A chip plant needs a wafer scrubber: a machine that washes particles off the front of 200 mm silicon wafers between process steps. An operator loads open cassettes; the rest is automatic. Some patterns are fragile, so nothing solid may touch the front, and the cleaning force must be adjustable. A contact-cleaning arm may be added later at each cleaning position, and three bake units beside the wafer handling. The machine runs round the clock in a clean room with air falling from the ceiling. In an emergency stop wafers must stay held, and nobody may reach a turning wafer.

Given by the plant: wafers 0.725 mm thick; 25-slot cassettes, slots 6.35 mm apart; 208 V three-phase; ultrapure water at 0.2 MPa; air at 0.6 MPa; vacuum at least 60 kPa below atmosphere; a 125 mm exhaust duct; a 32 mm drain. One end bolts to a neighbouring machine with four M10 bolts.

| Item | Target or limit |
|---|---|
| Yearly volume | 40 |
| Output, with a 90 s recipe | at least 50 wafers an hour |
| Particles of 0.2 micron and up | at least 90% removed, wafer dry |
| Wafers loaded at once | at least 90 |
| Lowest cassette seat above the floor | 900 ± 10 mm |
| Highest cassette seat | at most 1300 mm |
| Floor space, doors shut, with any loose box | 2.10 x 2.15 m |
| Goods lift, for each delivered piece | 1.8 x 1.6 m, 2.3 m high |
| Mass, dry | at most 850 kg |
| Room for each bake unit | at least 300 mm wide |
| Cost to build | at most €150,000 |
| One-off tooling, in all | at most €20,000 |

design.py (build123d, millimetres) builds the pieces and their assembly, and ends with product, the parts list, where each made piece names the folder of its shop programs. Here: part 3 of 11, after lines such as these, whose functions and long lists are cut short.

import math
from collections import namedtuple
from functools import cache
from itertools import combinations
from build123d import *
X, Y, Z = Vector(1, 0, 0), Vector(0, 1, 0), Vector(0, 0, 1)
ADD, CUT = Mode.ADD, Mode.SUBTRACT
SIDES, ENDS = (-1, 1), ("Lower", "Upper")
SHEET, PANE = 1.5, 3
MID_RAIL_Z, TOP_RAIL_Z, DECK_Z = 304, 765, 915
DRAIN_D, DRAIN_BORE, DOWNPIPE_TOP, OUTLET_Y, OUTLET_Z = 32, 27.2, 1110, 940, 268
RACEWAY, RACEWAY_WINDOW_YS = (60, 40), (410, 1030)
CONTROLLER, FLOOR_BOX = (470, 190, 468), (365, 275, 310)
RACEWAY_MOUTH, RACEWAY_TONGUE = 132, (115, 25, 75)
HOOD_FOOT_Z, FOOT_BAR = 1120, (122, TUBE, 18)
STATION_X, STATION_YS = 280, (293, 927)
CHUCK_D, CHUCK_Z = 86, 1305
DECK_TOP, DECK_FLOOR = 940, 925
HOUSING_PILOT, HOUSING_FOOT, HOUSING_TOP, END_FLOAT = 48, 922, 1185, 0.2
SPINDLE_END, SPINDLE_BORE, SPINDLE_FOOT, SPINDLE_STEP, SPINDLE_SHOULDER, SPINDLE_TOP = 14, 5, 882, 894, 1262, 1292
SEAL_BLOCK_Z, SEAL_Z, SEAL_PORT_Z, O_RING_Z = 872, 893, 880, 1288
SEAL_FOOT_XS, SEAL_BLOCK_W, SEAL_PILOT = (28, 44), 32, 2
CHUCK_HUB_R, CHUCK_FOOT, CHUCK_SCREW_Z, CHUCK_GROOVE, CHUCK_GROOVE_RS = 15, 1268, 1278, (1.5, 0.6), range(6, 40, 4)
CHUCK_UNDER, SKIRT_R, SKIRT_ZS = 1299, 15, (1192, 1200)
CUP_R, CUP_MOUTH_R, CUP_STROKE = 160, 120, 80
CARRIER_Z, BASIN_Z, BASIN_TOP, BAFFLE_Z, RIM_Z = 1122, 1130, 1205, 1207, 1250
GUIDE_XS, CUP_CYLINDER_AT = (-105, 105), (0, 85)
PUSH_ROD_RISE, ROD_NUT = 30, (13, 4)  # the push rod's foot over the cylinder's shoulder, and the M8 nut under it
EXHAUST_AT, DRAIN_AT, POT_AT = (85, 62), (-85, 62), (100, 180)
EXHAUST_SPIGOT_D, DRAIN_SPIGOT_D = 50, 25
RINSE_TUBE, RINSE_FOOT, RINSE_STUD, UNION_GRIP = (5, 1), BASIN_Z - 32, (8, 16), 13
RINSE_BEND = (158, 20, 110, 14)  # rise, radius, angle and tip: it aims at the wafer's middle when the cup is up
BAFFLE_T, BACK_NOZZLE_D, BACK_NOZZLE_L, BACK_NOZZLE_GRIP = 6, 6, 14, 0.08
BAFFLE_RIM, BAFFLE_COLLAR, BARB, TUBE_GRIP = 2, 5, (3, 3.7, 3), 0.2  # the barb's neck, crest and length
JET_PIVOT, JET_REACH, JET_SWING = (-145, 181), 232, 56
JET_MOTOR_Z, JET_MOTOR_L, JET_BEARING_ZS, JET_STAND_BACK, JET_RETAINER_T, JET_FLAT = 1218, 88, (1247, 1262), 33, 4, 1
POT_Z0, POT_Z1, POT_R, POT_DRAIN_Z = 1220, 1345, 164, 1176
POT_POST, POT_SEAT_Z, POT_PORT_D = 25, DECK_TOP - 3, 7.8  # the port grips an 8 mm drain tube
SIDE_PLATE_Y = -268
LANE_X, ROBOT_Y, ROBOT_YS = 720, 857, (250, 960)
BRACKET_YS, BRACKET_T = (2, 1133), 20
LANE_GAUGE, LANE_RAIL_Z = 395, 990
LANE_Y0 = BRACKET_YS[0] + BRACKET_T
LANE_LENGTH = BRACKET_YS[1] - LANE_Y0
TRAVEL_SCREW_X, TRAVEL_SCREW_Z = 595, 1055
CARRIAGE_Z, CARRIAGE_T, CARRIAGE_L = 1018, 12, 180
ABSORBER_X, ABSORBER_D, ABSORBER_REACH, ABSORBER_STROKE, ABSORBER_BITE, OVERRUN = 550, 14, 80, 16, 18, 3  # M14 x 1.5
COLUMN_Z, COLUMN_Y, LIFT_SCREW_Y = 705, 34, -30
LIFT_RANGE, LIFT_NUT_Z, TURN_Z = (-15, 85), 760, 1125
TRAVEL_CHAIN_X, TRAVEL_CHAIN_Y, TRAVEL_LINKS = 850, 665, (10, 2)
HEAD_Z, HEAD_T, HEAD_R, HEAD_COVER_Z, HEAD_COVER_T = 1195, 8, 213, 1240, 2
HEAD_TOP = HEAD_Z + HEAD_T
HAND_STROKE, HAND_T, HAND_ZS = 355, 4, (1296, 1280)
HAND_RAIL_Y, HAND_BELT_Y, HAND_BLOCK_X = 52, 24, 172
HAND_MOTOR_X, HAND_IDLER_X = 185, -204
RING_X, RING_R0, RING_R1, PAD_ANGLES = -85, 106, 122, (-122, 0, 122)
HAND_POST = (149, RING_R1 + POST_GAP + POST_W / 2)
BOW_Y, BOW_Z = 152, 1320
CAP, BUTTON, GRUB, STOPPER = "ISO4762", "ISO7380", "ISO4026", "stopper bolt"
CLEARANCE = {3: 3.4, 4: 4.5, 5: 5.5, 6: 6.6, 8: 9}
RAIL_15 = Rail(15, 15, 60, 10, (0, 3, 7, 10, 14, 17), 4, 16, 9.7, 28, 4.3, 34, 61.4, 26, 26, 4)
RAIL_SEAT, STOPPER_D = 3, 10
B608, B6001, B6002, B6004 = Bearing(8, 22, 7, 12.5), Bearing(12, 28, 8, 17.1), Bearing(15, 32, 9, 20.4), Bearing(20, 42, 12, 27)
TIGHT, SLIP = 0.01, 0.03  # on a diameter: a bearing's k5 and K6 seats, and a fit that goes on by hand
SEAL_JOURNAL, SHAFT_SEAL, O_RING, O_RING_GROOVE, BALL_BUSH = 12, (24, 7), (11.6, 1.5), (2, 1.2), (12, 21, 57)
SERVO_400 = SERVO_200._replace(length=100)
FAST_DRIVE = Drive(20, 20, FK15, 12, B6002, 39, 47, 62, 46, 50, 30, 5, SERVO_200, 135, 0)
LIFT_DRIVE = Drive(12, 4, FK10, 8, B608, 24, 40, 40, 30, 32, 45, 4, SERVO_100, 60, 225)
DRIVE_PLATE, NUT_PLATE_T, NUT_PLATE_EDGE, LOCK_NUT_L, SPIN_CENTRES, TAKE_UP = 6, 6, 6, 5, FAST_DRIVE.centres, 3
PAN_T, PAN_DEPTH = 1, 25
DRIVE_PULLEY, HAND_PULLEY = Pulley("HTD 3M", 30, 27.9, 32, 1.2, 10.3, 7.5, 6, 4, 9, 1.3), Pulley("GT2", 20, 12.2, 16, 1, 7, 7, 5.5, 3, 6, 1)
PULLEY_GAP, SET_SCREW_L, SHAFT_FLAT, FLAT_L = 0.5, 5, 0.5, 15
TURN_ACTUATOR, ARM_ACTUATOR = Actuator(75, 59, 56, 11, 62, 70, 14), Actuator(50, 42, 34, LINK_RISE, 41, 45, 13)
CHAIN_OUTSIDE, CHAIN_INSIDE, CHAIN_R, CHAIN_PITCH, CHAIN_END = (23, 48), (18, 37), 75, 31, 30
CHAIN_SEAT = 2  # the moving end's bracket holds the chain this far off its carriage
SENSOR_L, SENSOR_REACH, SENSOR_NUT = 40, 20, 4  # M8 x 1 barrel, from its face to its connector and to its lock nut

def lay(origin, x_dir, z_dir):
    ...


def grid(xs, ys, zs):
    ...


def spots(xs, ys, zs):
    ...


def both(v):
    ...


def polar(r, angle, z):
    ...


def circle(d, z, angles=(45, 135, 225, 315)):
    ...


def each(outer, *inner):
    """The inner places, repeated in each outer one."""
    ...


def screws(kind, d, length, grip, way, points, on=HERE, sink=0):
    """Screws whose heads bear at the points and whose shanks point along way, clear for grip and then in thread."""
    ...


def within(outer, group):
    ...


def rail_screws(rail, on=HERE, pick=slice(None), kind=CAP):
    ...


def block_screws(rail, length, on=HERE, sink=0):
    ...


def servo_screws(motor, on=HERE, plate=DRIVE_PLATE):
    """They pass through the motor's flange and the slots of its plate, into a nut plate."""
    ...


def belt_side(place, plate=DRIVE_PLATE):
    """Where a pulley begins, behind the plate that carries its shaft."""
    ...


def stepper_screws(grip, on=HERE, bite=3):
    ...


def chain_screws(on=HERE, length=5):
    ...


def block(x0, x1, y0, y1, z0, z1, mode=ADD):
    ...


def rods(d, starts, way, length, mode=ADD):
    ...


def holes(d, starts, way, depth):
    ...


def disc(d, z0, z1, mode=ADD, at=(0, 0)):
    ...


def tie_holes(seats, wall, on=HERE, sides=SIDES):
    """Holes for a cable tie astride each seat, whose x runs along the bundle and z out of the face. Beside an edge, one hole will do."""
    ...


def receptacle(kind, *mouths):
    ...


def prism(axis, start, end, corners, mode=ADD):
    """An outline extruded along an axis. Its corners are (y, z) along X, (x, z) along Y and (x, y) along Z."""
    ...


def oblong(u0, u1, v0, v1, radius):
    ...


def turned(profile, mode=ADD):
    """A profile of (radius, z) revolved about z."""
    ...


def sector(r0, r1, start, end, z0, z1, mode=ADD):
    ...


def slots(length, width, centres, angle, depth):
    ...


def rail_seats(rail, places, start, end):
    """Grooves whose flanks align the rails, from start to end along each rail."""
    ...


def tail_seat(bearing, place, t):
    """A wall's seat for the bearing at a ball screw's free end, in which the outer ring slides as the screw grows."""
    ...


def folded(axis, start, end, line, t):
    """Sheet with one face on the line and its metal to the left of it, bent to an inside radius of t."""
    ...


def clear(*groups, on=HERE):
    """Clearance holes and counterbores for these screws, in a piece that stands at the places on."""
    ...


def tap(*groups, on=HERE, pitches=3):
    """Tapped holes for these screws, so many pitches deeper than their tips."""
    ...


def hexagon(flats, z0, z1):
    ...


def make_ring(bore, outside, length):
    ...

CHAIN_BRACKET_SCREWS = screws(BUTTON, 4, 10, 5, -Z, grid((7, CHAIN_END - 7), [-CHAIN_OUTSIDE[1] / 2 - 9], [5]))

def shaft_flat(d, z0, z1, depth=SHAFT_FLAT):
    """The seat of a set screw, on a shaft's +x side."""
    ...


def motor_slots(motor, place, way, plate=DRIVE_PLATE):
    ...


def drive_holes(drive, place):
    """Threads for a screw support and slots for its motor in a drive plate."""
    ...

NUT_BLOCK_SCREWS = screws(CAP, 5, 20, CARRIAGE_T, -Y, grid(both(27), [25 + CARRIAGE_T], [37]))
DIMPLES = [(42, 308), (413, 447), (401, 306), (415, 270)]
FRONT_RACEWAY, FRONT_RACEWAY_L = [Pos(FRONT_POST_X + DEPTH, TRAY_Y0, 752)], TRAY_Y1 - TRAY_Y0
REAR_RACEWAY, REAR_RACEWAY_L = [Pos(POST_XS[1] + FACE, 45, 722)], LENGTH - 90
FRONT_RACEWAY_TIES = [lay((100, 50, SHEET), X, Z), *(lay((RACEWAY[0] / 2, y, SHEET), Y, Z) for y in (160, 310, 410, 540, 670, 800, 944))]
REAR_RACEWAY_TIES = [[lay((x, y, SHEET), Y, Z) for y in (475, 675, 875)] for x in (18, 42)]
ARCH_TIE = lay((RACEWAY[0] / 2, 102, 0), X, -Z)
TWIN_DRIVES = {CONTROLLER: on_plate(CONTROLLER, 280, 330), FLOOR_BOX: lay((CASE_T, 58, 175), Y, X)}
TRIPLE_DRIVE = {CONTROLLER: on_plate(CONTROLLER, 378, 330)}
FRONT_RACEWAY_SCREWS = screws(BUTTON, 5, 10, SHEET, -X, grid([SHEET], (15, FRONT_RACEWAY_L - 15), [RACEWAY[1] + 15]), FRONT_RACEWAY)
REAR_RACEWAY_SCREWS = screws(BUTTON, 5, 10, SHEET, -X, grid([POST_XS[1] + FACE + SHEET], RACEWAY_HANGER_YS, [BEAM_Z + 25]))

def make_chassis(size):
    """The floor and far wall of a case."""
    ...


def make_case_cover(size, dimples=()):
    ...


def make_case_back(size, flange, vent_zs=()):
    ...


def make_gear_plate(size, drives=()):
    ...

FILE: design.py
def make_raceway(length, place, fixing, ties, window_ys=()):
    """A slotted cable tray that hangs by two ears. The harnesses come in by windows in its floor, or over a tongue at its side."""
    width, height = RACEWAY
    with BuildPart() as tray:
        folded(Y, 0, length, [(0, height), (0, 0), (width, 0), (width, height)], SHEET)
        for x, y, z in ((place[0].inverse() * p).position for p in fixing.places):
            prism(X, 0, SHEET, [(y - 15, height), (y + 15, height), (y + 15, z + 10, 4), (y - 15, z + 10, 4)])
        with BuildSketch(Plane.YZ.offset(width)) as comb:
            with Locations((length / 2, height / 2 + 2)), GridLocations(20, 1, int(length // 20) - 1, 1):
                SlotOverall(24, 8, rotation=90)
        extrude(comb.sketch, amount=-SHEET, mode=CUT)
        for y in (y - place[0].position.Y for y in window_ys):
            prism(Z, 0, SHEET, oblong(8, width - 8, y - 50, y + 50, 8), CUT)
        if not window_ys:
            (reach, y0, y1), root = RACEWAY_TONGUE, width - 3 * SHEET
            block(root, width, 0, RACEWAY_MOUTH, 0, height, CUT)
            prism(Z, 0, SHEET, [(root, y0), (reach, y0, 4), (reach, y1, 4), (root, y1)])
        tie_holes(ties, SHEET)
        clear(fixing, on=place)
    return tray.part


def make_front_raceway():
    return make_raceway(FRONT_RACEWAY_L, FRONT_RACEWAY, FRONT_RACEWAY_SCREWS, FRONT_RACEWAY_TIES)


def make_rear_raceway():
    return make_raceway(REAR_RACEWAY_L, REAR_RACEWAY, REAR_RACEWAY_SCREWS, sum(REAR_RACEWAY_TIES, [ARCH_TIE]), RACEWAY_WINDOW_YS)


def make_controller_chassis():
    return make_chassis(CONTROLLER)


def make_controller_back():
    return make_case_back(CONTROLLER, 56, range(212, 270, 9))


def make_controller_plate():
    return make_gear_plate(CONTROLLER, (TWIN_DRIVES[CONTROLLER], TRIPLE_DRIVE[CONTROLLER]))


def make_controller_cover():
    return make_case_cover(CONTROLLER, DIMPLES)


def make_floor_box_chassis():
    return make_chassis(FLOOR_BOX)


def make_floor_box_back():
    return make_case_back(FLOOR_BOX, 24)


def make_floor_box_plate():
    return make_gear_plate(FLOOR_BOX)


def make_floor_box_cover():
    return make_case_cover(FLOOR_BOX)


# ---- Spin stations

STATIONS = spots([STATION_X], STATION_YS, [0])
JET = [Pos(*JET_PIVOT, 0)]
JETS = each(STATIONS, *JET)
SPIN_MOTOR = [lay((0, -SPIN_CENTRES, DECK_FLOOR), Y, Z)]
SPINDLE_BEARINGS = {end: each(STATIONS, Pos(0, 0, z)) for end, z in zip(ENDS, (HOUSING_FOOT, HOUSING_TOP - B6004.width))}
SPINDLE_PULLEYS = each(STATIONS, Pos(0, 0, DECK_Z - PULLEY_GAP))

SPIN_PULLEYS, SPIN_BELTS = each(STATIONS, belt_side(*SPIN_MOTOR, DECK_FLOOR - DECK_Z)), each(SPINDLE_PULLEYS, Rot(0, 0, -90))
SPIN_NUT_PLATES = each(STATIONS, lay((0, -SPIN_CENTRES, DECK_Z), -Y, Z))
BUSHES = spots(GUIDE_XS, [0], [DECK_Z + 3])
CUP_CYLINDERS = each(STATIONS, Pos(*CUP_CYLINDER_AT, DECK_Z))
SEAL_PORT = lay((-SEAL_BLOCK_W / 2, 0, SEAL_PORT_Z), Y, -X)
JET_TOP, JET_FLAG_Z = JET_BEARING_ZS[1] + B6001.width, JET_MOTOR_Z + 20
JET_SENSOR = lay((JET_STAND_BACK, 0, JET_FLAG_Z), Z, -X)
VACUUM_VALVE, VACUUM_VALVE_HOLES = [Pos(10, -218, DECK_Z)], 136
RINSE_NOZZLES = [Rot(0, 0, a) * Pos(144, 0, RINSE_FOOT) for a in (147, 158)]
BACK_NOZZLES = [Rot(0, 0, a) * Pos(68, 0, BAFFLE_Z + BAFFLE_T) for a in (35, 215)]
RINSE_FEEDS = [tuple(p.position)[:2] for p in RINSE_NOZZLES + BACK_NOZZLES]
HOSE_HOLE, JET_CABLE_HOLE, SPIN_CABLE_HOLE, POT_HOLE = (-150, 143), (-118, 143), (-141, -135), (8, 180)
SPIN_CABLE_HOLE_D, VACUUM_SOCKET = 34, lay((0, 23, -52), Z, Y)  # the hole passes an M17 plug
CYLINDER_PORTS = [Rot(0, 0, 30) * lay((27, 0, z), Z, X) for z in (-61 - CUP_STROKE, -8)]
JET_MOTOR = [Pos(0, 0, JET_MOTOR_Z)]
JET_HEAD_Z, JET_TILT, HOSE_TILT = 1420, 45, 20
JET_HEAD_X = JET_REACH - (JET_HEAD_Z - CHUCK_Z) * math.tan(math.radians(JET_TILT))
JET_OUTLET, JET_INLET = (Pos(JET_HEAD_X, 0, JET_HEAD_Z) * Rot(0, -tilt, 0) * Pos(0, 0, z) for tilt, z in ((JET_TILT, -20), (HOSE_TILT, 20)))
GUARD_L, GUARD_R, GUARD_BEND, GUARD_COILS = 45, 60, 115, 23
GUARD_END = JET_INLET * Pos(-GUARD_R, 0, GUARD_L) * Rot(0, -GUARD_BEND, 0) * Pos(GUARD_R, 0, 0)

DECK_SCREWS = screws(CAP, 6, 25, 17, -Z, grid((-172, 192), (-200, 110), [DECK_Z + 17]), sink=8)
HOUSING_SCREWS = screws(CAP, 6, 20, 12, -Z, circle(80, DECK_FLOOR + 12, (30, 150, 270)))
BEARING_CAP_SCREWS = screws(CAP, 3, 12, 5, -Z, circle(51, HOUSING_TOP + 5, (0, 120, 240)))
CHUCK_SCREWS = screws(GRUB, 4, 12, 0, -X, [(18.5, 0, CHUCK_SCREW_Z)])
SEAL_BLOCK_SCREWS = screws(CAP, 4, 50, DECK_Z - SEAL_BLOCK_Z, Z, grid([sum(SEAL_FOOT_XS) / 2], both(9), [SEAL_BLOCK_Z + SEAL_PILOT]), sink=SEAL_PILOT)
BELT_GUARD_SCREW = screws(BUTTON, 4, 8, 1, Z, [(20, 0, SEAL_BLOCK_Z - 1)])
SPIN_MOTOR_SCREWS = servo_screws(SERVO_400, SPIN_MOTOR, DECK_FLOOR - DECK_Z)
ROD_SCREWS = screws(BUTTON, 5, 10, 4, -Z, [*grid(GUIDE_XS, [0], [CARRIER_Z + 4]), (*CUP_CYLINDER_AT, CARRIER_Z + 4)], sink=4)
BASIN_SCREWS = screws(CAP, 4, 20, 8, Z, circle(130, CARRIER_Z, (75, 195, 315)))
BAFFLE_SCREWS = screws(BUTTON, 4, 16, BAFFLE_T, -Z, circle(96, BAFFLE_Z + BAFFLE_T, (5, 185)))
GUARD_SCREWS = screws(BUTTON, 4, 12, 3, -Z, circle(282, RIM_Z + 3, (90, 270)))
STAND_FOOT_SCREWS = screws(CAP, 6, 30, 17, Z, grid((-30, 90), [SIDE_PLATE_Y + 16], [DECK_TOP - 17]), sink=8)
SIDE_PLATE_SCREWS = screws(CAP, 6, 16, 5, Y, grid((-48, 72), [SIDE_PLATE_Y + 7], (1036, 1082)), sink=7)
VACUUM_VALVE_SCREWS = screws(CAP, 4, 10, 3, Z, grid(both(VACUUM_VALVE_HOLES / 2), [0], [-3]))
POT_SCREWS = screws(CAP, 8, 25, 13, Z, [(*POT_AT, POT_SEAT_Z - 13)], sink=9)
JET_STAND_SCREWS = screws(CAP, 6, 25, 12, -Z, [(-14, -12, DECK_TOP + 12), (10, 12, DECK_TOP + 12)])
JET_MOTOR_SCREWS = stepper_screws(JET_TOP + JET_RETAINER_T - JET_MOTOR_Z, JET_MOTOR, 4)
JET_SHAFT_SCREWS = screws(GRUB, 4, 8, 0, X, [(JET_FLAT - 12, 0, JET_MOTOR_Z + 14)])
JET_HUB_SCREWS = screws(GRUB, 4, 8, 0, X, [(-13.5, 0, 1340)])
JET_ARM_SCREWS = screws(CAP, 4, 8, 3, -Y, [*grid([12], [15], (1328, 1350)), *((JET_HEAD_X + k, 15, JET_HEAD_Z + k) for k in (-2, 6))])
JET_GUARD_SCREWS = screws(BUTTON, 4, 8, SHEET, Y, grid([27], [-23 - SHEET], (1235, 1260)))


def seal_foot(play=0):
    (x0, x1), half = SEAL_FOOT_XS, play / 2
    return oblong(x0 - half, x1 + half, *both(SEAL_BLOCK_W / 2 + half), 3 + half)


def make_spin_deck():
    with BuildPart() as deck:
        prism(Z, DECK_Z, DECK_TOP, oblong(-184, 214, -283, 205, 6))
        prism(Z, DECK_FLOOR, DECK_TOP, oblong(-155, 170, -180, 130, 16), CUT)
        for x in (-140, -35, 70):
            prism(Z, DECK_FLOOR, DECK_TOP, oblong(x, x + 90, -230, -192, 10), CUT)
        prism(Z, POT_SEAT_Z, DECK_TOP, oblong(*(POT_AT[0] + k for k in both(POT_POST / 2 + 4)), *(POT_AT[1] + k for k in both(POT_POST / 2 + 0.1)), 3), CUT)
        rods(36, [*grid(GUIDE_XS, [0], [DECK_FLOOR]), (*CUP_CYLINDER_AT, DECK_FLOOR)], Z, DECK_TOP - DECK_FLOOR)
        holes(BALL_BUSH[1] + SLIP, [p.position for p in BUSHES], Z, DECK_TOP - DECK_Z)
        disc(HOUSING_PILOT, HOUSING_FOOT, DECK_FLOOR, CUT)
        prism(Z, DECK_Z, DECK_Z + SEAL_PILOT, seal_foot(SLIP), CUT)
        for d, at in ((36, (0, 0)), (22, CUP_CYLINDER_AT), (62, EXHAUST_AT), (DRAIN_D + 1, DRAIN_AT), (SPIN_CABLE_HOLE_D, SPIN_CABLE_HOLE)):
            disc(d, DECK_Z, DECK_TOP, CUT, at)
        motor_slots(SERVO_400, *SPIN_MOTOR, Y, DECK_FLOOR - DECK_Z)
        holes(14, grid(GUIDE_XS, [0], [DECK_Z]), Z, 10)
        holes(20, [(*at, DECK_Z) for at in (HOSE_HOLE, JET_CABLE_HOLE, POT_HOLE)], Z, DECK_TOP - DECK_Z)
        holes(8, [(*at, DECK_Z) for at in RINSE_FEEDS], Z, DECK_FLOOR - DECK_Z)
        clear(DECK_SCREWS, STAND_FOOT_SCREWS, POT_SCREWS)
        tap(HOUSING_SCREWS, SEAL_BLOCK_SCREWS, pitches=8)
        tap(within(VACUUM_VALVE, VACUUM_VALVE_SCREWS), within(JET, JET_STAND_SCREWS), pitches=5)
    return deck.part


def make_spindle_housing():
    """The lower bearing is fixed; the upper one floats under its wave washer."""
    fixed, floating, width, pilot = (B6004.outside - TIGHT) / 2, (B6004.outside + SLIP) / 2, B6004.width, (HOUSING_PILOT - SLIP) / 2
    with BuildPart() as housing:
        turned([(fixed + 0.5, HOUSING_FOOT), (pilot - 0.5, HOUSING_FOOT), (pilot, HOUSING_FOOT + 0.5), (pilot, DECK_FLOOR), (50, DECK_FLOOR), (50, DECK_FLOOR + 12),
                (30, DECK_FLOOR + 12, 2), (30, HOUSING_TOP), (floating + 0.5, HOUSING_TOP), (floating, HOUSING_TOP - 1), (floating, HOUSING_TOP - width - END_FLOAT),
                (18, HOUSING_TOP - width - END_FLOAT), (18, HOUSING_FOOT + width), (fixed, HOUSING_FOOT + width), (fixed, HOUSING_FOOT + 1)])
        clear(HOUSING_SCREWS)
        tap(BEARING_CAP_SCREWS)
    return housing.part


def make_bearing_cap():
    """Its collar rises inside the sleeve's skirt, which flings water off."""
    top = HOUSING_TOP + 5
    with BuildPart() as cap:
        turned([(21, HOUSING_TOP), (30, HOUSING_TOP), (30, top), (SKIRT_R - 1.5, top), (SKIRT_R - 1.5, SKIRT_ZS[1] - 2), (10.25, SKIRT_ZS[1] - 2), (10.25, HOUSING_TOP + 2), (21, HOUSING_TOP + 2)])
        clear(BEARING_CAP_SCREWS)
    return cap.part


def make_wave_washer():
    """Four waves, squeezed to 2 between the bearing and its cap."""
    with BuildPart() as washer:
        folded(Y, -21, 21, [(-22, -0.2), (-19, -0.2), (-13, 1.8), (0, -0.2), (13, 1.8), (19, -0.2), (22, -0.2)], 0.4)
        turned(oblong(17.5, 20.5, -2, 3, 0), Mode.INTERSECT)
    return washer.part


def make_spindle():
    end, nose, seat, neck, (width, depth) = SPINDLE_END / 2, (SPINDLE_END - SLIP) / 2, (B6004.bore + TIGHT) / 2, B6004.bore / 2 - SLIP, O_RING_GROOVE
    journal, low, high = SEAL_JOURNAL / 2, HOUSING_FOOT + B6004.width, HOUSING_TOP - B6004.width
    with BuildPart() as spindle:  # hollow for the chuck's vacuum
        turned([(0, SPINDLE_FOOT), (journal - 1, SPINDLE_FOOT), (journal, SPINDLE_FOOT + 3), (journal, SPINDLE_STEP), (end - 0.5, SPINDLE_STEP), (end, SPINDLE_STEP + 1),
                (end, HOUSING_FOOT - 2), (seat - 0.5, HOUSING_FOOT - 2), (seat, HOUSING_FOOT - 1),
                (seat, low), (12.5, low), (12.5, high), (seat, high), (seat, HOUSING_TOP), (neck, HOUSING_TOP + 1), (neck, SPINDLE_SHOULDER - 1),
                (neck - 0.5, SPINDLE_SHOULDER), (nose, SPINDLE_SHOULDER), (nose, SPINDLE_TOP - 1), (nose - 0.5, SPINDLE_TOP), (0, SPINDLE_TOP)])
        turned(oblong(end - depth, end, O_RING_Z - width / 2, O_RING_Z + width / 2, 0), CUT)
        disc(SPINDLE_BORE, SPINDLE_FOOT, SPINDLE_TOP, CUT)
        shaft_flat(SPINDLE_END, CHUCK_SCREW_Z - 6, CHUCK_SCREW_Z + 6)
        shaft_flat(SPINDLE_END, SPINDLE_STEP, SPINDLE_STEP + 10)
    return spindle.part


def make_spindle_sleeve():
    with BuildPart() as sleeve:
        turned([(10, SKIRT_ZS[1]), (SKIRT_R, SKIRT_ZS[1]), (SKIRT_R, SKIRT_ZS[0]), (20, SKIRT_ZS[0]), (20, CHUCK_UNDER - 1), (CHUCK_HUB_R + 0.1, CHUCK_UNDER - 1),
                (CHUCK_HUB_R + 0.1, CHUCK_FOOT), (7.5, CHUCK_FOOT), (7.5, SPINDLE_SHOULDER), (10, SPINDLE_SHOULDER)])
        holes(CLEARANCE[4], [(12, 0, CHUCK_SCREW_Z)], X, 9)
    return sleeve.part


def make_chuck():
    r, bore, (width, depth) = CHUCK_D / 2, SPINDLE_END / 2, CHUCK_GROOVE
    with BuildPart() as chuck:
        turned([(bore, CHUCK_FOOT + 2), (bore + 0.7, CHUCK_FOOT), (CHUCK_HUB_R, CHUCK_FOOT), (CHUCK_HUB_R, CHUCK_UNDER), (r - 0.5, CHUCK_UNDER), (r, CHUCK_UNDER + 0.5), (r, CHUCK_Z), (1.5, CHUCK_Z),
                (1.5, SPINDLE_TOP + 1), (bore, SPINDLE_TOP + 1)])
        for groove in CHUCK_GROOVE_RS:
            turned(oblong(groove - width / 2, groove + width / 2, CHUCK_Z - depth, CHUCK_Z, 0), CUT)
        for angle in (0, 90):
            slots(2 * CHUCK_GROOVE_RS[-1] + width / 2, width, [(0, 0, CHUCK_Z)], angle, depth)
        tap(CHUCK_SCREWS, pitches=1)
    return chuck.part


def make_seal_block():
    """Its foot fits a pocket in the deck, which centres the seal on the spindle."""
    with BuildPart() as seal:  # leads the vacuum into the spindle's foot
        prism(Z, SEAL_BLOCK_Z, SEAL_Z, oblong(-SEAL_BLOCK_W / 2, SEAL_FOOT_XS[1], *both(SEAL_BLOCK_W / 2), 3))
        prism(Z, SEAL_Z, DECK_Z + SEAL_PILOT, seal_foot())
        disc(SHAFT_SEAL[0], SEAL_Z - SHAFT_SEAL[1], SEAL_Z, CUT)
        disc(16, SEAL_BLOCK_Z + 4, SEAL_Z, CUT)
        holes(5, [SEAL_PORT.position], X, 12)
        clear(SEAL_BLOCK_SCREWS)
        tap(BELT_GUARD_SCREW)
    return seal.part


def make_shaft_seal():
    """The open side looks up, so that the air presses the lip on as the vacuum draws."""
    bore, r, w = SEAL_JOURNAL / 2, SHAFT_SEAL[0] / 2 + 0.1, SHAFT_SEAL[1]
    with BuildPart() as seal:
        turned([(r - 0.4, 0), (r, 0.7), (r, w), (r - 1.4, w), (r - 1.4, 2), (bore + 2.1, 2), (bore + 2.1, 6.5), (bore + 1.4, 6.5), (bore - 0.2, 5), (bore + 1.2, 2), (bore + 1.2, 0)])
    return seal.part


def make_spin_belt_guard():
    """It comes off by its own screw; the heads of the seal block's screws only keep it from turning."""
    floor, top = SEAL_BLOCK_Z - 1, DECK_Z - 2
    with BuildPart() as guard:
        folded(Y, -168, 20, [(-36, top), (-36, floor), (48, floor), (48, top)], 1)
        folded(X, -32, 44, [(-172, top), (-172, floor), (24, floor), (24, top)], 1)
        prism(X, -36, -35, [(-5, DECK_Z), (-5, SEAL_PORT_Z - 5, 4), (5, SEAL_PORT_Z - 5, 4), (5, DECK_Z)], CUT)  # it goes up past the vacuum tube on its barb
        holes(7.5, [p.position for p in SEAL_BLOCK_SCREWS.places], -Z, SEAL_PILOT + 1)
        clear(BELT_GUARD_SCREW)
    return guard.part


def make_vacuum_valve():
    with BuildPart() as valve:
        block(*both(VACUUM_VALVE_HOLES / 2 + 8), -12, 12, -3, 0)
        block(-30, 30, 4, 12, -32, -3)
        prism(Y, -15, 15, oblong(-36, 36, -72, -32, 3))
        rods(14, [(-50, 0, -52)], X, 100)
        receptacle("M8", VACUUM_SOCKET)
        clear(VACUUM_VALVE_SCREWS)
    return valve.part


def make_ball_bush():
    return make_ring(BALL_BUSH[0] + 0.04, *BALL_BUSH[1:])


def make_cup_rod(d, length, socket=0):
    """It hangs from z = 0."""
    with BuildPart() as bar:
        turned([(0, -length), (d / 2 - 1, -length), (d / 2, 1 - length), (d / 2, 0), (0, 0)])
        disc(5, -14, 0, CUT)
        if socket:
            disc(socket, -length, 18 - length, CUT)
    return bar.part


def make_cylinder_barrel():
    """ISO 6432, bore 20; the shoulder of its nose lies on z = 0."""
    end = -69 - CUP_STROKE
    with BuildPart() as barrel:
        turned([(0, end), (13.5, end), (13.5, end + 16), (10.65, end + 16), (10.65, -16), (13.5, -16), (13.5, 0), (11, 0), (11, 20), (4.05, 20),
                (4.05, -20), (10, -20), (10, -40 - CUP_STROKE), (0, -40 - CUP_STROKE)])
        receptacle("push-in", *CYLINDER_PORTS)
    return barrel.part


def make_cylinder_rod():
    """Its nut is jammed against the push rod."""
    with BuildPart() as piston:  # with its ISO 4035 rod nut as one
        disc(19.9, -40 - CUP_STROKE, -20 - CUP_STROKE)
        disc(8, -20 - CUP_STROKE, 44)
        hexagon(ROD_NUT[0], PUSH_ROD_RISE - ROD_NUT[1], PUSH_ROD_RISE)
    return piston.part


def make_cup_sensor():
    """It clips on the cylinder's barrel and feels the piston at both ends of its stroke."""
    middle = -30 - CUP_STROKE / 2
    with BuildPart() as sensor:
        sector(10.65, 12.15, 55, 305, middle - 8, middle + 8)
        prism(Z, middle - 50, middle + 50, oblong(-19, -11, -4, 4, 1))
    return sensor.part


def make_cup_carrier():
    """It grips the back rinse tubes, so that their barbs don't drag them as the cup rises."""
    with BuildPart() as carrier:
        turned(oblong(35, 136, CARRIER_Z, BASIN_Z, 0))
        holes(RINSE_TUBE[0] - TUBE_GRIP, [(*at, CARRIER_Z) for at in RINSE_FEEDS[2:]], Z, BASIN_Z - CARRIER_Z)
        disc(EXHAUST_SPIGOT_D + 4, CARRIER_Z, BASIN_Z, CUT, EXHAUST_AT)
        disc(DRAIN_SPIGOT_D + 4, CARRIER_Z, BASIN_Z, CUT, DRAIN_AT)
        clear(ROD_SCREWS, BASIN_SCREWS)
    return carrier.part


def make_cup_basin():
    """Its screws and the back rinse tubes lie dry in the boss; the ledge takes the rinse nozzles' fittings."""
    floor, ledge = BASIN_Z + 10, BASIN_Z + RINSE_STUD[1]
    with BuildPart() as basin:
        turned([(40, BASIN_Z), (CUP_R, BASIN_Z, 8), (CUP_R, BASIN_TOP), (CUP_R - 5, BASIN_TOP), (CUP_R - 5, ledge, 3), (136, ledge), (133, floor), (76, floor, 3), (76, BAFFLE_Z), (40, BAFFLE_Z)])
        disc(EXHAUST_SPIGOT_D, BASIN_Z, floor, CUT, EXHAUST_AT)
        disc(DRAIN_SPIGOT_D, BASIN_Z, floor, CUT, DRAIN_AT)
        holes(RINSE_STUD[0], [(*at, BASIN_Z) for at in RINSE_FEEDS[:2]], Z, RINSE_STUD[1])
        holes(7, [(*at, BASIN_Z) for at in RINSE_FEEDS[2:]], Z, BAFFLE_Z - BASIN_Z)
        tap(BASIN_SCREWS, BAFFLE_SCREWS)
    return basin.part


def make_baffle():
    """Two holes drain it into the basin, and what they can't take spills over the rim. The collar round the spindle is higher, and stands under the chuck when the cup is up."""
    top = BAFFLE_Z + BAFFLE_T
    with BuildPart() as baffle:
        turned([(22, BAFFLE_Z), (108, BAFFLE_Z), (136, BAFFLE_Z - 22), (140, BAFFLE_Z - 19), (112, top), (110, top + BAFFLE_RIM), (106, top + BAFFLE_RIM), (104, top),
                (28, top), (25, top + BAFFLE_COLLAR), (22, top + BAFFLE_COLLAR)])
        holes(BACK_NOZZLE_D, [p.position for p in BACK_NOZZLES], -Z, BAFFLE_T)
        holes(8, circle(196, top, (170, 190)), -Z, BAFFLE_T)
        clear(BAFFLE_SCREWS)
    return baffle.part


def make_cup_hood():
    """Its skirt sits in the basin's rim."""
    with BuildPart() as hood:
        turned([(147, BASIN_TOP - 12), (CUP_R - 5.2, BASIN_TOP - 12), (CUP_R - 5.2, BASIN_TOP), (CUP_R, BASIN_TOP), (CUP_R, 1222, 8), (150, RIM_Z - 6), (149, RIM_Z, 1),
                (CUP_MOUTH_R, RIM_Z), (CUP_MOUTH_R, RIM_Z - 4), (147, RIM_Z - 19)])
        holes(5.2, [(*at, BASIN_TOP) for at in RINSE_FEEDS[:2]], Z, RIM_Z - BASIN_TOP)
        tap(GUARD_SCREWS)
    return hood.part


def make_splash_guard():
    r = CUP_MOUTH_R - 2
    with BuildPart() as guard:
        turned(oblong(r, 136, RIM_Z, RIM_Z + 3, 0))
        for side in SIDES:
            prism(Z, RIM_Z, RIM_Z + 3, oblong(-11, 11, side * 130, side * 150, 2))
        fillet([edge for edge in guard.edges().filter_by(Axis.Z) if 130 < abs(edge.center().Y) < 136], 5.5)  # the end mill's radius at the ears
        for start, end, high in ((-120, 14, 21), (36, 68, 21), (92, 136, 9), (166, 212, 45)):
            sector(r, r + 3, start, end, RIM_Z + 3, RIM_Z + high)
        clear(GUARD_SCREWS)
    return guard.part


def make_rinse_nozzle():
    (d, wall), (rise, radius, angle, tip) = RINSE_TUBE, RINSE_BEND
    with BuildPart() as nozzle:
        with BuildLine(Plane.XZ):
            Line((0, 0), (0, rise))
            bend = CenterArc((-radius, rise), radius, 0, angle)
            PolarLine(bend @ 1, tip, 90 + angle)
        with BuildSketch():
            Circle(d / 2)
            Circle(d / 2 - wall, mode=CUT)
        sweep()
    return nozzle.part


def make_rinse_fitting():
    """Its shoulder seals on z = 0. The nozzle's foot and the feed tube meet in the union below, each gripped by its own nut and ferrule."""
    joint = RINSE_FOOT - BASIN_Z
    with BuildPart() as fitting:  # stud, union, ferrules and nuts as one
        disc(RINSE_STUD[0], joint - UNION_GRIP, RINSE_STUD[1])
        for z0, z1 in ((-6, 0), (-17, -9), (joint + 5, joint + UNION_GRIP), (joint - 3, joint + 3), (joint - UNION_GRIP, joint - 5)):
            hexagon(12, z0, z1)
        disc(RINSE_TUBE[0], joint - UNION_GRIP, RINSE_STUD[1], CUT)
    return fitting.part


def make_back_rinse_nozzle():
    """Its shank is knurled where the baffle grips it, and its barb takes a 5 x 3 tube."""
    shank, tip, (neck, crest, length) = (BACK_NOZZLE_D + BACK_NOZZLE_GRIP) / 2, -BACK_NOZZLE_L, BARB
    with BuildPart() as nozzle:
        turned([(1, tip), (neck / 2 - 0.1, tip), (crest / 2, tip + length), (neck / 2, tip + length), (neck / 2, -BAFFLE_T - 1), (2.7, -BAFFLE_T - 1), (shank, -BAFFLE_T),
                (shank, 0), (8, 0), (8, 2), (3, 3), (2, 8), (1, 8)])
    return nozzle.part


def make_side_stand():
    y = SIDE_PLATE_Y
    with BuildPart() as stand:
        prism(X, -62, 120, [(y, DECK_TOP), (y + 32, DECK_TOP), (y + 32, 1095), (y + 12, 1095), (y + 12, 1019), (y, 1019)])
        tap(STAND_FOOT_SCREWS, SIDE_PLATE_SCREWS)
    return stand.part


def make_side_plate():
    """The seat of the optional brush arm."""
    spare = [(-76, 1238), (-52, 1238), (-34, 1222), (-12, 1222), (62, 1222), (90, 1222), (62, 1242), (82, 1242), (-100, 1143), (80, 1143), (-165, 1058), (-135, 1058)]
    with BuildPart() as plate:
        prism(Y, SIDE_PLATE_Y, SIDE_PLATE_Y + 12, oblong(-175, 122, 1019, 1252, 2))
        holes(4, [(x, SIDE_PLATE_Y, z) for x, z in spare], Y, 12)
        holes(5, grid(range(-165, 70, 38), [SIDE_PLATE_Y], [1101]), Y, 12)
        holes(4, grid(range(-150, 110, 50), [SIDE_PLATE_Y + 6], [1252]), -Z, 8)
        clear(SIDE_PLATE_SCREWS)
    return plate.part


def make_jet_stand():
    back, foot = JET_STAND_BACK, DECK_TOP + 12
    with BuildPart() as stand:
        prism(Y, -23, 23, [(-24, DECK_TOP), (back, DECK_TOP), (back, JET_TOP), (-24, JET_TOP), (-24, JET_MOTOR_Z), (22, JET_MOTOR_Z), (22, foot), (-24, foot)])
        disc(22.1, JET_MOTOR_Z, JET_TOP, CUT)
        disc(25, JET_MOTOR_Z + 3, JET_TOP, CUT)
        disc(B6001.outside - TIGHT, JET_BEARING_ZS[0], JET_TOP, CUT)
        holes(8, [JET_SENSOR.position], -X, back)
        holes(5, [(0, 0, p.position.Z) for p in JET_SHAFT_SCREWS.places], -X, 24)
        holes(5, [(0, 0, JET_MOTOR_Z + 6)], -X, 24)  # lets out what passes the bearings' seals
        clear(JET_STAND_SCREWS, JET_MOTOR_SCREWS)
        tap(JET_GUARD_SCREWS)
    return stand.part


def make_jet_spacer():
    return make_ring(24, B6001.outside - 0.2, JET_BEARING_ZS[1] - JET_BEARING_ZS[0] - B6001.width)


def make_jet_retainer():
    with BuildPart() as retainer:
        prism(Z, JET_TOP, JET_TOP + JET_RETAINER_T, oblong(-23, 23, -19.5, 19.5, 4))
        disc(20, JET_TOP, JET_TOP + JET_RETAINER_T, CUT)
        clear(JET_MOTOR_SCREWS)
    return retainer.part


def make_jet_shaft():
    """Its socket takes the gearmotor's shaft, and the flat on the socket is the home sensor's flag."""
    foot, seat, neck, low = JET_MOTOR_Z + 4, (B6001.bore + TIGHT) / 2, (B6001.bore - SLIP) / 2, JET_BEARING_ZS[0]
    with BuildPart() as shaft:
        turned([(0, foot), (12, foot), (12, low - 2), (8, low - 2), (8, low), (seat, low), (seat, JET_TOP), (neck, JET_TOP + 1), (neck, 1355), (neck - 0.5, 1356), (0, 1356)])
        disc(8 + SLIP, foot, low - 2, CUT)
        block(10, 12, -8, 8, JET_FLAG_Z - 6, low - 2, CUT)
        block(-7, -5.5, -5, 5, 1332, 1348, CUT)
        holes(JET_SHAFT_SCREWS.d, [(0, 0, p.position.Z) for p in JET_SHAFT_SCREWS.places], -X, 12)
    return shaft.part


def make_jet_hub():
    with BuildPart() as hub:
        prism(Z, 1320, 1358, oblong(-13.5, 20, -12, 12, 2))
        disc(B6001.bore, 1320, 1358, CUT)
        tap(JET_HUB_SCREWS, JET_ARM_SCREWS)
    return hub.part


def make_jet_arm():
    x, z = JET_HEAD_X, JET_HEAD_Z
    with BuildPart() as arm:
        prism(Y, 12, 15, [(-13, 1320, 2), (24, 1320, 5), (x + 22, z - 4, 2), (x + 2, z + 20, 2), (12, 1358, 10), (-13, 1358, 2)])
        clear(JET_ARM_SCREWS)
    return arm.part


def make_jet_head():
    corners = [(port * Pos(x, 0, 0)).position for port, x in ((JET_INLET, -14), (JET_INLET, 14), (JET_OUTLET, 14), (JET_OUTLET, -14))]
    with BuildPart() as head:
        prism(Y, -12, 12, [(c.X, c.Z, 2) for c in corners])
        for port, way in ((JET_INLET, -1), (JET_OUTLET, 1)):
            holes(10, [port.position], way * port.z_axis.direction, 10)
            holes(3, [port.position], way * port.z_axis.direction, 22)
        tap(JET_ARM_SCREWS)
    return head.part


def make_jet_guard():
    with BuildPart() as guard:
        folded(Z, 1225, 1272, [(20, -23), (52, -23), (52, -43), (15, -76), (-31, -76)][::-1], SHEET)
        clear(JET_GUARD_SCREWS)
    return guard.part


def make_cup_wing():
    with BuildPart() as wing:
        prism(Z, BASIN_TOP + 2, BASIN_TOP + 6, oblong(-172, -55, -165, -95, 3))
        disc(2 * CUP_R, BASIN_TOP, RIM_Z, CUT)
        sector(CUP_R, CUP_R + 3, 217, 249, BASIN_TOP + 6, RIM_Z - 5)
        holes(16, [polar(CUP_R - 5, 230, RIM_Z - 22)], Vector(polar(1, 230, 0)), 12)
    return wing.part


def make_jet_nozzle():
    with BuildPart() as nozzle:  # without its jewel and seal
        hexagon(17, -6, 0)
        disc(10, 0, 8)
        disc(2, -6, 8, CUT)
    return nozzle.part


def make_hose_guard():
    """The jet hose's end fitting with its spring guard."""
    with BuildPart() as guard:
        with BuildLine(Plane.XZ):
            Line((0, 12), (0, GUARD_L))
            CenterArc((-GUARD_R, GUARD_L), GUARD_R, 0, GUARD_BEND)
        with BuildSketch(Plane.XY.offset(12)):
            Circle(5.5)
        sweep()
        coils = [Pos(-GUARD_R, 0, GUARD_L) * Rot(0, -GUARD_BEND * (k + 0.5) / GUARD_COILS, 0) * Pos(GUARD_R, 0, 0) for k in range(GUARD_COILS)]
        with Locations(*spots([0], [0], range(27, GUARD_L, 5)), *coils):  # the coils as rings
            Cylinder(6.5, 3)
        disc(14, 12, 24)
        hexagon(17, 0, 12)
        disc(10, -8, 0)
    return guard.part


POT_X0, POT_X1, POT_Y0, POT_Y1 = -50, 150, 130, 199
POT_ARC = (math.degrees(math.asin(POT_Y0 / POT_R)), math.degrees(math.acos(POT_X0 / POT_R)))


def make_pot_floor():
    with BuildPart() as floor:
        prism(Z, POT_Z0 - SHEET, POT_Z0, oblong(POT_X0, POT_X1, POT_Y0, POT_Y1, 3))
        disc(2 * POT_R, POT_Z0 - SHEET, POT_Z0, CUT)
        disc(10, POT_Z0 - SHEET, POT_Z0, CUT, POT_AT)
    return floor.part


def make_pot_wall():
    """Both its ends meet the shield."""
    x, y = (math.sqrt((POT_R + SHEET)**2 - v**2) for v in (POT_Y0, POT_X0 + SHEET))
    with BuildPart() as wall:
        folded(Z, POT_Z0, POT_Z1, [(x, POT_Y0), (POT_X1, POT_Y0), (POT_X1, POT_Y1), (POT_X0, POT_Y1), (POT_X0, y)], SHEET)
    return wall.part


def make_pot_shield():
    with BuildPart() as shield:
        sector(POT_R, POT_R + SHEET, *POT_ARC, POT_Z0, POT_Z1)
    return shield.part


def make_pot_post():
    """Its seat in the deck keeps it from turning."""
    length = POT_Z0 - SHEET - POT_SEAT_Z
    with BuildPart() as post:  # drains the pot
        block(*both(POT_POST / 2), *both(POT_POST / 2), 0, length)
        disc(10, length - 50, length, CUT)
        holes(POT_PORT_D, [(0, 0, POT_DRAIN_Z - POT_SEAT_Z)], -X, POT_POST)
        tap(POT_SCREWS, on=[Pos(*POT_AT, POT_SEAT_Z)])
    return post.part


def make_cup_push_rod():
    return make_cup_rod(16, CARRIER_Z - DECK_Z - PUSH_ROD_RISE, 8)


def make_cup_guide_rod():
    return make_cup_rod(BALL_BUSH[0], 280)


def make_exhaust_spigot():
    return make_ring(EXHAUST_SPIGOT_D - 6, EXHAUST_SPIGOT_D, 150)


def make_drain_spigot():
    return make_ring(DRAIN_SPIGOT_D - 5, DRAIN_SPIGOT_D, 125)


# ---- Lane and transport robot

ROBOT = [Pos(LANE_X, ROBOT_Y, 0)]
LANE_RAIL_XS = [LANE_X + x for x in both(LANE_GAUGE / 2)]
LANE_BEAMS = spots(LANE_RAIL_XS, [LANE_Y0], [LANE_RAIL_Z])
LANE_RAIL_L, LANE_BEAM = 1040, (38, 50)
LANE_RAILS = [lay((x, (sum(ROBOT_YS) - LANE_RAIL_L) / 2, LANE_RAIL_Z), Y, Z) for x in LANE_RAIL_XS]
LANE_BLOCKS = [lay(p, Y, Z) for p in grid(both(LANE_GAUGE / 2), both(56), [LANE_RAIL_Z])]
TRAVEL_DRIVE = lay((TRAVEL_SCREW_X, BRACKET_YS[0], TRAVEL_SCREW_Z), -Z, Y)
TRAVEL_NUT = ROBOT[0] * lay((TRAVEL_SCREW_X - LANE_X, -30, TRAVEL_SCREW_Z), X, Y)
TRAVEL_REACH = BRACKET_YS[1] - BRACKET_YS[0]
ABSORBERS = [lay((ABSORBER_X, y, CARRIAGE_Z + CARRIAGE_T / 2), Z, way) for y, way in ((LANE_Y0, Y), (BRACKET_YS[1], -Y))]
STRIKER_Y = LANE_Y0 + ABSORBER_REACH + OVERRUN - ROBOT_YS[0]
LIFT_SEAT = ROBOT[0] * lay((0, LIFT_SCREW_Y, COLUMN_Z), X, Z)
LIFT_NUT = ROBOT[0] * Pos(0, LIFT_SCREW_Y, LIFT_NUT_Z)
LIFT_GUARD = Pos(0, 0, COLUMN_Z - DRIVE_PLATE)
LIFT_REACH = CARRIAGE_Z - COLUMN_Z
LIFT_PROFILE, LIFT_RAIL_L = RAIL_15._replace(first=15, used=range(5)), 270
LIFT_RAIL = [lay((0, COLUMN_Y, CARRIAGE_Z - 4 - LIFT_RAIL_L), Z, -Y)]
LIFT_BLOCKS = [lay((0, COLUMN_Y, z), Z, -Y) for z in (812, 876)]
TURN = [Pos(0, 0, TURN_Z + TURN_ACTUATOR.length)]
HAND_NAMES = list(enumerate(("upper hand", "lower hand"), 1))
HAND_RAIL_L = 408
HAND_RAILS = spots([-HAND_RAIL_L / 2], both(HAND_RAIL_Y), [HEAD_TOP])
HAND_BLOCKS = spots([HAND_BLOCK_X], both(HAND_RAIL_Y), [HEAD_TOP])
HAND_MOTORS = spots([HAND_MOTOR_X], both(HAND_BELT_Y), [HEAD_Z])
HAND_IDLERS = spots([HAND_IDLER_X], both(HAND_BELT_Y), [HEAD_TOP])

HAND_PULLEYS, HAND_BELTS = each(HAND_MOTORS, lay((0, 0, HEAD_T + 1), X, -Z)), each(HAND_IDLERS, lay((0, 0, 1), X, -Z))
HANDS = [Pos(0, 0, HAND_ZS[0]), Pos(0, 0, HAND_ZS[1] + HAND_T) * Rot(180, 0, 0)]
PADS = [[Pos(RING_X, 0, z + HAND_T) * Rot(0, 0, a) for a in PAD_ANGLES] for z in HAND_ZS]
PILLAR_XS, SHIELD_Z = (-199, 182), 1262
BELT_CLAMP_Y, BELT_CLAMP_Z = HAND_BELT_Y + HAND_PULLEY.d / 2, HEAD_TOP + 3
CHAIN_HEIGHT = 2 * CHAIN_R + CHAIN_OUTSIDE[0]
CHAIN_TRAY_X, CHAIN_TRAY_Z, CHAIN_TRAY_T = LANE_RAIL_XS[1] - LANE_BEAM[0] / 2, CARRIAGE_Z - CHAIN_SEAT - CHAIN_HEIGHT, 2
TRAVEL_CHAIN = lay((TRAVEL_CHAIN_X, TRAVEL_CHAIN_Y, CHAIN_TRAY_Z), Y, Z)
HEAD_HOLE_XS = (-120, 110)
TRAVEL_SENSOR = lay((CHAIN_TRAY_X - 1 - LANE_X, 0, CARRIAGE_Z + CARRIAGE_T), X, -Z)
HAND_SENSORS, WAFER_SENSOR = spots([166], both(80), [HEAD_Z]), Pos(-189, -74, HEAD_Z)

# Cable ties' seats, and the turn seat's ear, on which the head's plug pair lies
CHAIN_TRAY_TIE = TRAVEL_CHAIN * Pos(-50, 0, 0)
CARRIAGE_TIE = lay((TRAVEL_CHAIN_X - LANE_X, 7 - CARRIAGE_L / 2, CARRIAGE_Z), Y, -Z)
TURN_EAR = (96, -84)
TURN_RANGE, TURN_OVERRUN, TURN_STOPPER_R, TURN_STOPPER_ANGLE, TURN_STOP_T = (-185, 95), 4, 58, 175, 3
TURN_SEAT_TIES = [lay((62, -76, TURN_Z), Y, Z), lay((56, 26, TURN_Z - 12), X, -Z)]
HEAD_TIES = [lay((50, 0, HEAD_TOP), X, Z), lay((-80, 0, HEAD_TOP), X, Z), lay((-150, -36, HEAD_Z), (1, 1, 0), -Z)]

LANE_SCREWS = screws(CAP, 6, 110, 101, -Z, grid((506, 934), [y + BRACKET_T / 2 for y in BRACKET_YS], [DECK_Z + 101]))
NEAR_BEAM_SCREWS = screws(CAP, 6, 25, 13, Y, grid(LANE_RAIL_XS, [BRACKET_YS[0] + 7], (952, 977)), sink=7)
FAR_BEAM_SCREWS = screws(CAP, 6, 25, 13, -Y, grid(LANE_RAIL_XS, [BRACKET_YS[1] + 13], (952, 977)), sink=7)
TRAVEL_PLATE_SCREWS = screws(CAP, 6, 16, DRIVE_PLATE, Y, grid((562, 628, 672), [BRACKET_YS[0] - DRIVE_PLATE], [988]))
BELT_COVER_SCREWS = screws(BUTTON, 4, 10, SHEET, Y, grid([522], [BRACKET_YS[0] - SHEET], (930, 1004)))
COLUMN_SCREWS = screws(CAP, 6, 25, CARRIAGE_T, -Z, grid(both(32), [COLUMN_Y + 8], [CARRIAGE_Z + CARRIAGE_T]))
COLUMN_FOOT_SCREWS = screws(CAP, 6, 20, DRIVE_PLATE + PAN_T, Z, grid(both(32), [COLUMN_Y + 8], [COLUMN_Z - DRIVE_PLATE - PAN_T]))
TURN_SCREWS = screws(CAP, 4, TURN_ACTUATOR.screw_l, TURN_ACTUATOR.length + TURN_STOP_T, -Z, grid(*2 * [both(TURN_ACTUATOR.bolts / 2)], [TURN_STOP_T]), TURN)
TURN_STOPPER = screws(STOPPER, 4, 16, 0, Z, [polar(TURN_STOPPER_R, TURN_STOPPER_ANGLE, HEAD_Z)])
TURN_SEAT_SCREWS = screws(CAP, 6, 20, 5, -Z, grid(both(18), [-2], [TURN_Z - 7]), sink=7)
HAND_SCREWS = screws(BUTTON, 4, 12, HAND_T, -Z, grid([HAND_POST[0]], [HAND_POST[1] + y for y in both(6.5)], [HAND_T]))
UPPER_HAND_SCREWS = within([Pos(0, -2 * HAND_POST[1], HAND_ZS[0])], HAND_SCREWS)
LOWER_HAND_SCREWS = within([Pos(0, 0, HAND_ZS[1])], HAND_SCREWS)
PAD_SCREWS = screws(BUTTON, 3, 6, 2, -Z, circle(RING_R0 + RING_R1, 2, both(7)), sink=2)
HAND_MOTOR_SCREWS = stepper_screws(3, HAND_MOTORS)
CHAIN_TRAY_SCREWS = screws(BUTTON, 5, 10, CHAIN_TRAY_T, X, grid([CHAIN_TRAY_X - CHAIN_TRAY_T], (660, 1010), [LANE_RAIL_Z - 28]))
HEAD_COVER_SCREWS = screws(CAP, 4, 45, HEAD_COVER_Z + HEAD_COVER_T - HEAD_TOP, -Z, grid(PILLAR_XS, [0], [HEAD_COVER_Z + HEAD_COVER_T]))
SHIELD_SCREWS = screws(BUTTON, 4, 25, SHIELD_Z + SHEET - HEAD_COVER_Z - HEAD_COVER_T, -Z, [(RING_X, 0, SHIELD_Z + SHEET)])
BOW_SCREWS = screws(BUTTON, 3, 8, 2, -Y, grid(both(4), [BOW_Y + 2], [HEAD_Z + HEAD_T / 2]), [Pos(-138, 0, 0), Pos(-138, 0, 0) * Rot(0, 0, 180)])


def moving_end(chain, links):
    """The middle of the mouth at a drag chain's moving end."""
    return chain * Pos((links[0] - links[1]) * CHAIN_PITCH - CHAIN_END, 0, CHAIN_HEIGHT - CHAIN_OUTSIDE[0] / 2)


def chain_bracket(chain, links, roll=0):
    """The place of the bracket at a drag chain's moving end: under it, or rolled over on top."""
    return [moving_end(chain, links) * Rot(roll, 0, 0) * Pos(0, 0, -CHAIN_OUTSIDE[0] / 2 - CHAIN_SEAT)]


TRAVEL_BRACKET = chain_bracket(TRAVEL_CHAIN, TRAVEL_LINKS, 180)


def make_lane_bracket(y, driven):
    with BuildPart() as bracket:
        prism(Y, y, y + BRACKET_T, [(497, DECK_Z), (540, DECK_Z), (540, 965, 6), (898, 965, 6), (898, DECK_Z), (944, DECK_Z), (944, 1016), (922, 1016, 4), (908, 1036, 6),
                                    (908, HOOD_FOOT_Z), (827, HOOD_FOOT_Z), (827, 1108, 4), (607, 1108, 4), (607, HOOD_FOOT_Z), (530, HOOD_FOOT_Z), (530, 1016, 6), (497, 1016)])
        prism(Y, y, y + BRACKET_T, [(640, 1015, 6), (891, 1015, 6), (891, 1053, 6), (862, 1082, 6), (640, 1082, 6)], CUT)
        holes(9, grid((735, 848), [y], [978]), Y, BRACKET_T)
        if driven:
            prism(Y, y, y + BRACKET_T, oblong(TRAVEL_SCREW_X - 28, TRAVEL_SCREW_X + 28, TRAVEL_SCREW_Z - 28, TRAVEL_SCREW_Z + 28, 6), CUT)
            tap(TRAVEL_PLATE_SCREWS, BELT_COVER_SCREWS)
        else:
            tail_seat(FAST_DRIVE.tail, TRAVEL_DRIVE * Pos(0, 0, TRAVEL_REACH), BRACKET_T)
        holes(ABSORBER_D, [(ABSORBER_X, y, ABSORBERS[0].position.Z)], Y, BRACKET_T)
        clear(LANE_SCREWS, NEAR_BEAM_SCREWS if driven else FAR_BEAM_SCREWS)
        tap(HOOD_FOOT_SCREWS)
    return bracket.part


def make_shock_absorber():
    """It screws into the wall at an axis's end, whose face is z = 0, and stops a carriage that overruns."""
    reach, body = ABSORBER_REACH, ABSORBER_REACH - ABSORBER_STROKE - 8
    with BuildPart() as absorber:  # with its plunger and lock nut as one
        turned([(0, -ABSORBER_BITE), (ABSORBER_D / 2, -ABSORBER_BITE), (ABSORBER_D / 2, body), (2, body), (2, reach - 8), (6, reach - 8), (6, reach, 1), (0, reach)])
        hexagon(19, 0, 6)
    return absorber.part


def make_lane_beam():
    (w, h), rail = LANE_BEAM, LANE_BEAMS[0].inverse() * LANE_RAILS[0]
    with BuildPart() as beam:
        block(*both(w / 2), 0, LANE_LENGTH, RAIL_SEAT - h, RAIL_SEAT)
        rail_seats(RAIL_15, [rail], -LANE_LENGTH, LANE_LENGTH)
        tap(NEAR_BEAM_SCREWS, FAR_BEAM_SCREWS, CHAIN_TRAY_SCREWS, rail_screws(RAIL_15, LANE_RAILS), on=LANE_BEAMS[1:])
    return beam.part


def make_chain_tray():
    """Its ear is the travel sensor's vane."""
    x, floor, top = CHAIN_TRAY_X, CHAIN_TRAY_Z - CHAIN_TRAY_T, LANE_RAIL_Z - 10
    lip, vane = TRAVEL_CHAIN_X - CHAIN_OUTSIDE[1] / 2 - 7, TRAVEL_SENSOR.position.Z - SENSOR_REACH - 1
    with BuildPart() as tray:
        folded(Y, TRAVEL_CHAIN_Y - 70, 1045, [(lip, floor + 20), (lip, floor), (x, floor), (x, top)], CHAIN_TRAY_T)
        prism(X, x - CHAIN_TRAY_T, x, [(ROBOT_YS[1] - 10, top), (ROBOT_YS[1] + 20, top), (ROBOT_YS[1] + 20, vane, 2), (ROBOT_YS[1] - 10, vane, 2)])
        tie_holes([CHAIN_TRAY_TIE], CHAIN_TRAY_T)
        clear(CHAIN_TRAY_SCREWS)
        tap(chain_screws([TRAVEL_CHAIN]))
    return tray.part


def make_travel_plate():
    with BuildPart() as plate:
        prism(Y, BRACKET_YS[0] - DRIVE_PLATE, BRACKET_YS[0], [(550, 880, 3), (585, 858, 3), (685, 858, 3), (685, 1005, 3), (640, 1005, 3), (640, 1080, 3), (550, 1080, 3)])
        drive_holes(FAST_DRIVE, TRAVEL_DRIVE)
        clear(TRAVEL_PLATE_SCREWS)
    return plate.part


def make_belt_cover():
    y = BRACKET_YS[0]
    with BuildPart() as cover:
        folded(Z, 879, 1082, [(650, y - DRIVE_PLATE - 1), (650, -30), (543, -30), (543, y), (512, y)], SHEET)
        block(510, 546, y - 4, y + 1, 1016, 1082, CUT)
        block(510, 546, y - 4, y + 1, 879, 920, CUT)
        clear(BELT_COVER_SCREWS)
    return cover.part


def make_carriage():
    """Its tongue meets the near shock absorber, and its far edge the other."""
    top, side, end, right = CARRIAGE_Z + CARRIAGE_T, LANE_GAUGE / 2 + 20, CARRIAGE_L / 2, ABSORBER_X - LANE_X + 12
    with BuildPart() as carriage:
        prism(Z, CARRIAGE_Z, top, [(-side, STRIKER_Y, 3), (right, STRIKER_Y, 3), (right, -end, 8), (side, -end, 8), (side, end, 8), (-side, end, 8)])
        prism(Z, CARRIAGE_Z, top, oblong(-36, 36, -13, 10, 5), CUT)
        tail_seat(LIFT_DRIVE.tail, Pos(0, LIFT_SCREW_Y, CARRIAGE_Z), CARRIAGE_T)
        holes(8, [TRAVEL_SENSOR.position], -Z, CARRIAGE_T)
        tie_holes([CARRIAGE_TIE], CARRIAGE_T)
        tap(within(TRAVEL_BRACKET, CHAIN_BRACKET_SCREWS), on=ROBOT, pitches=12)
        clear(block_screws(RAIL_15, 16, LANE_BLOCKS), COLUMN_SCREWS)
        clear(within([TRAVEL_NUT], NUT_BLOCK_SCREWS), on=ROBOT)
    return carriage.part
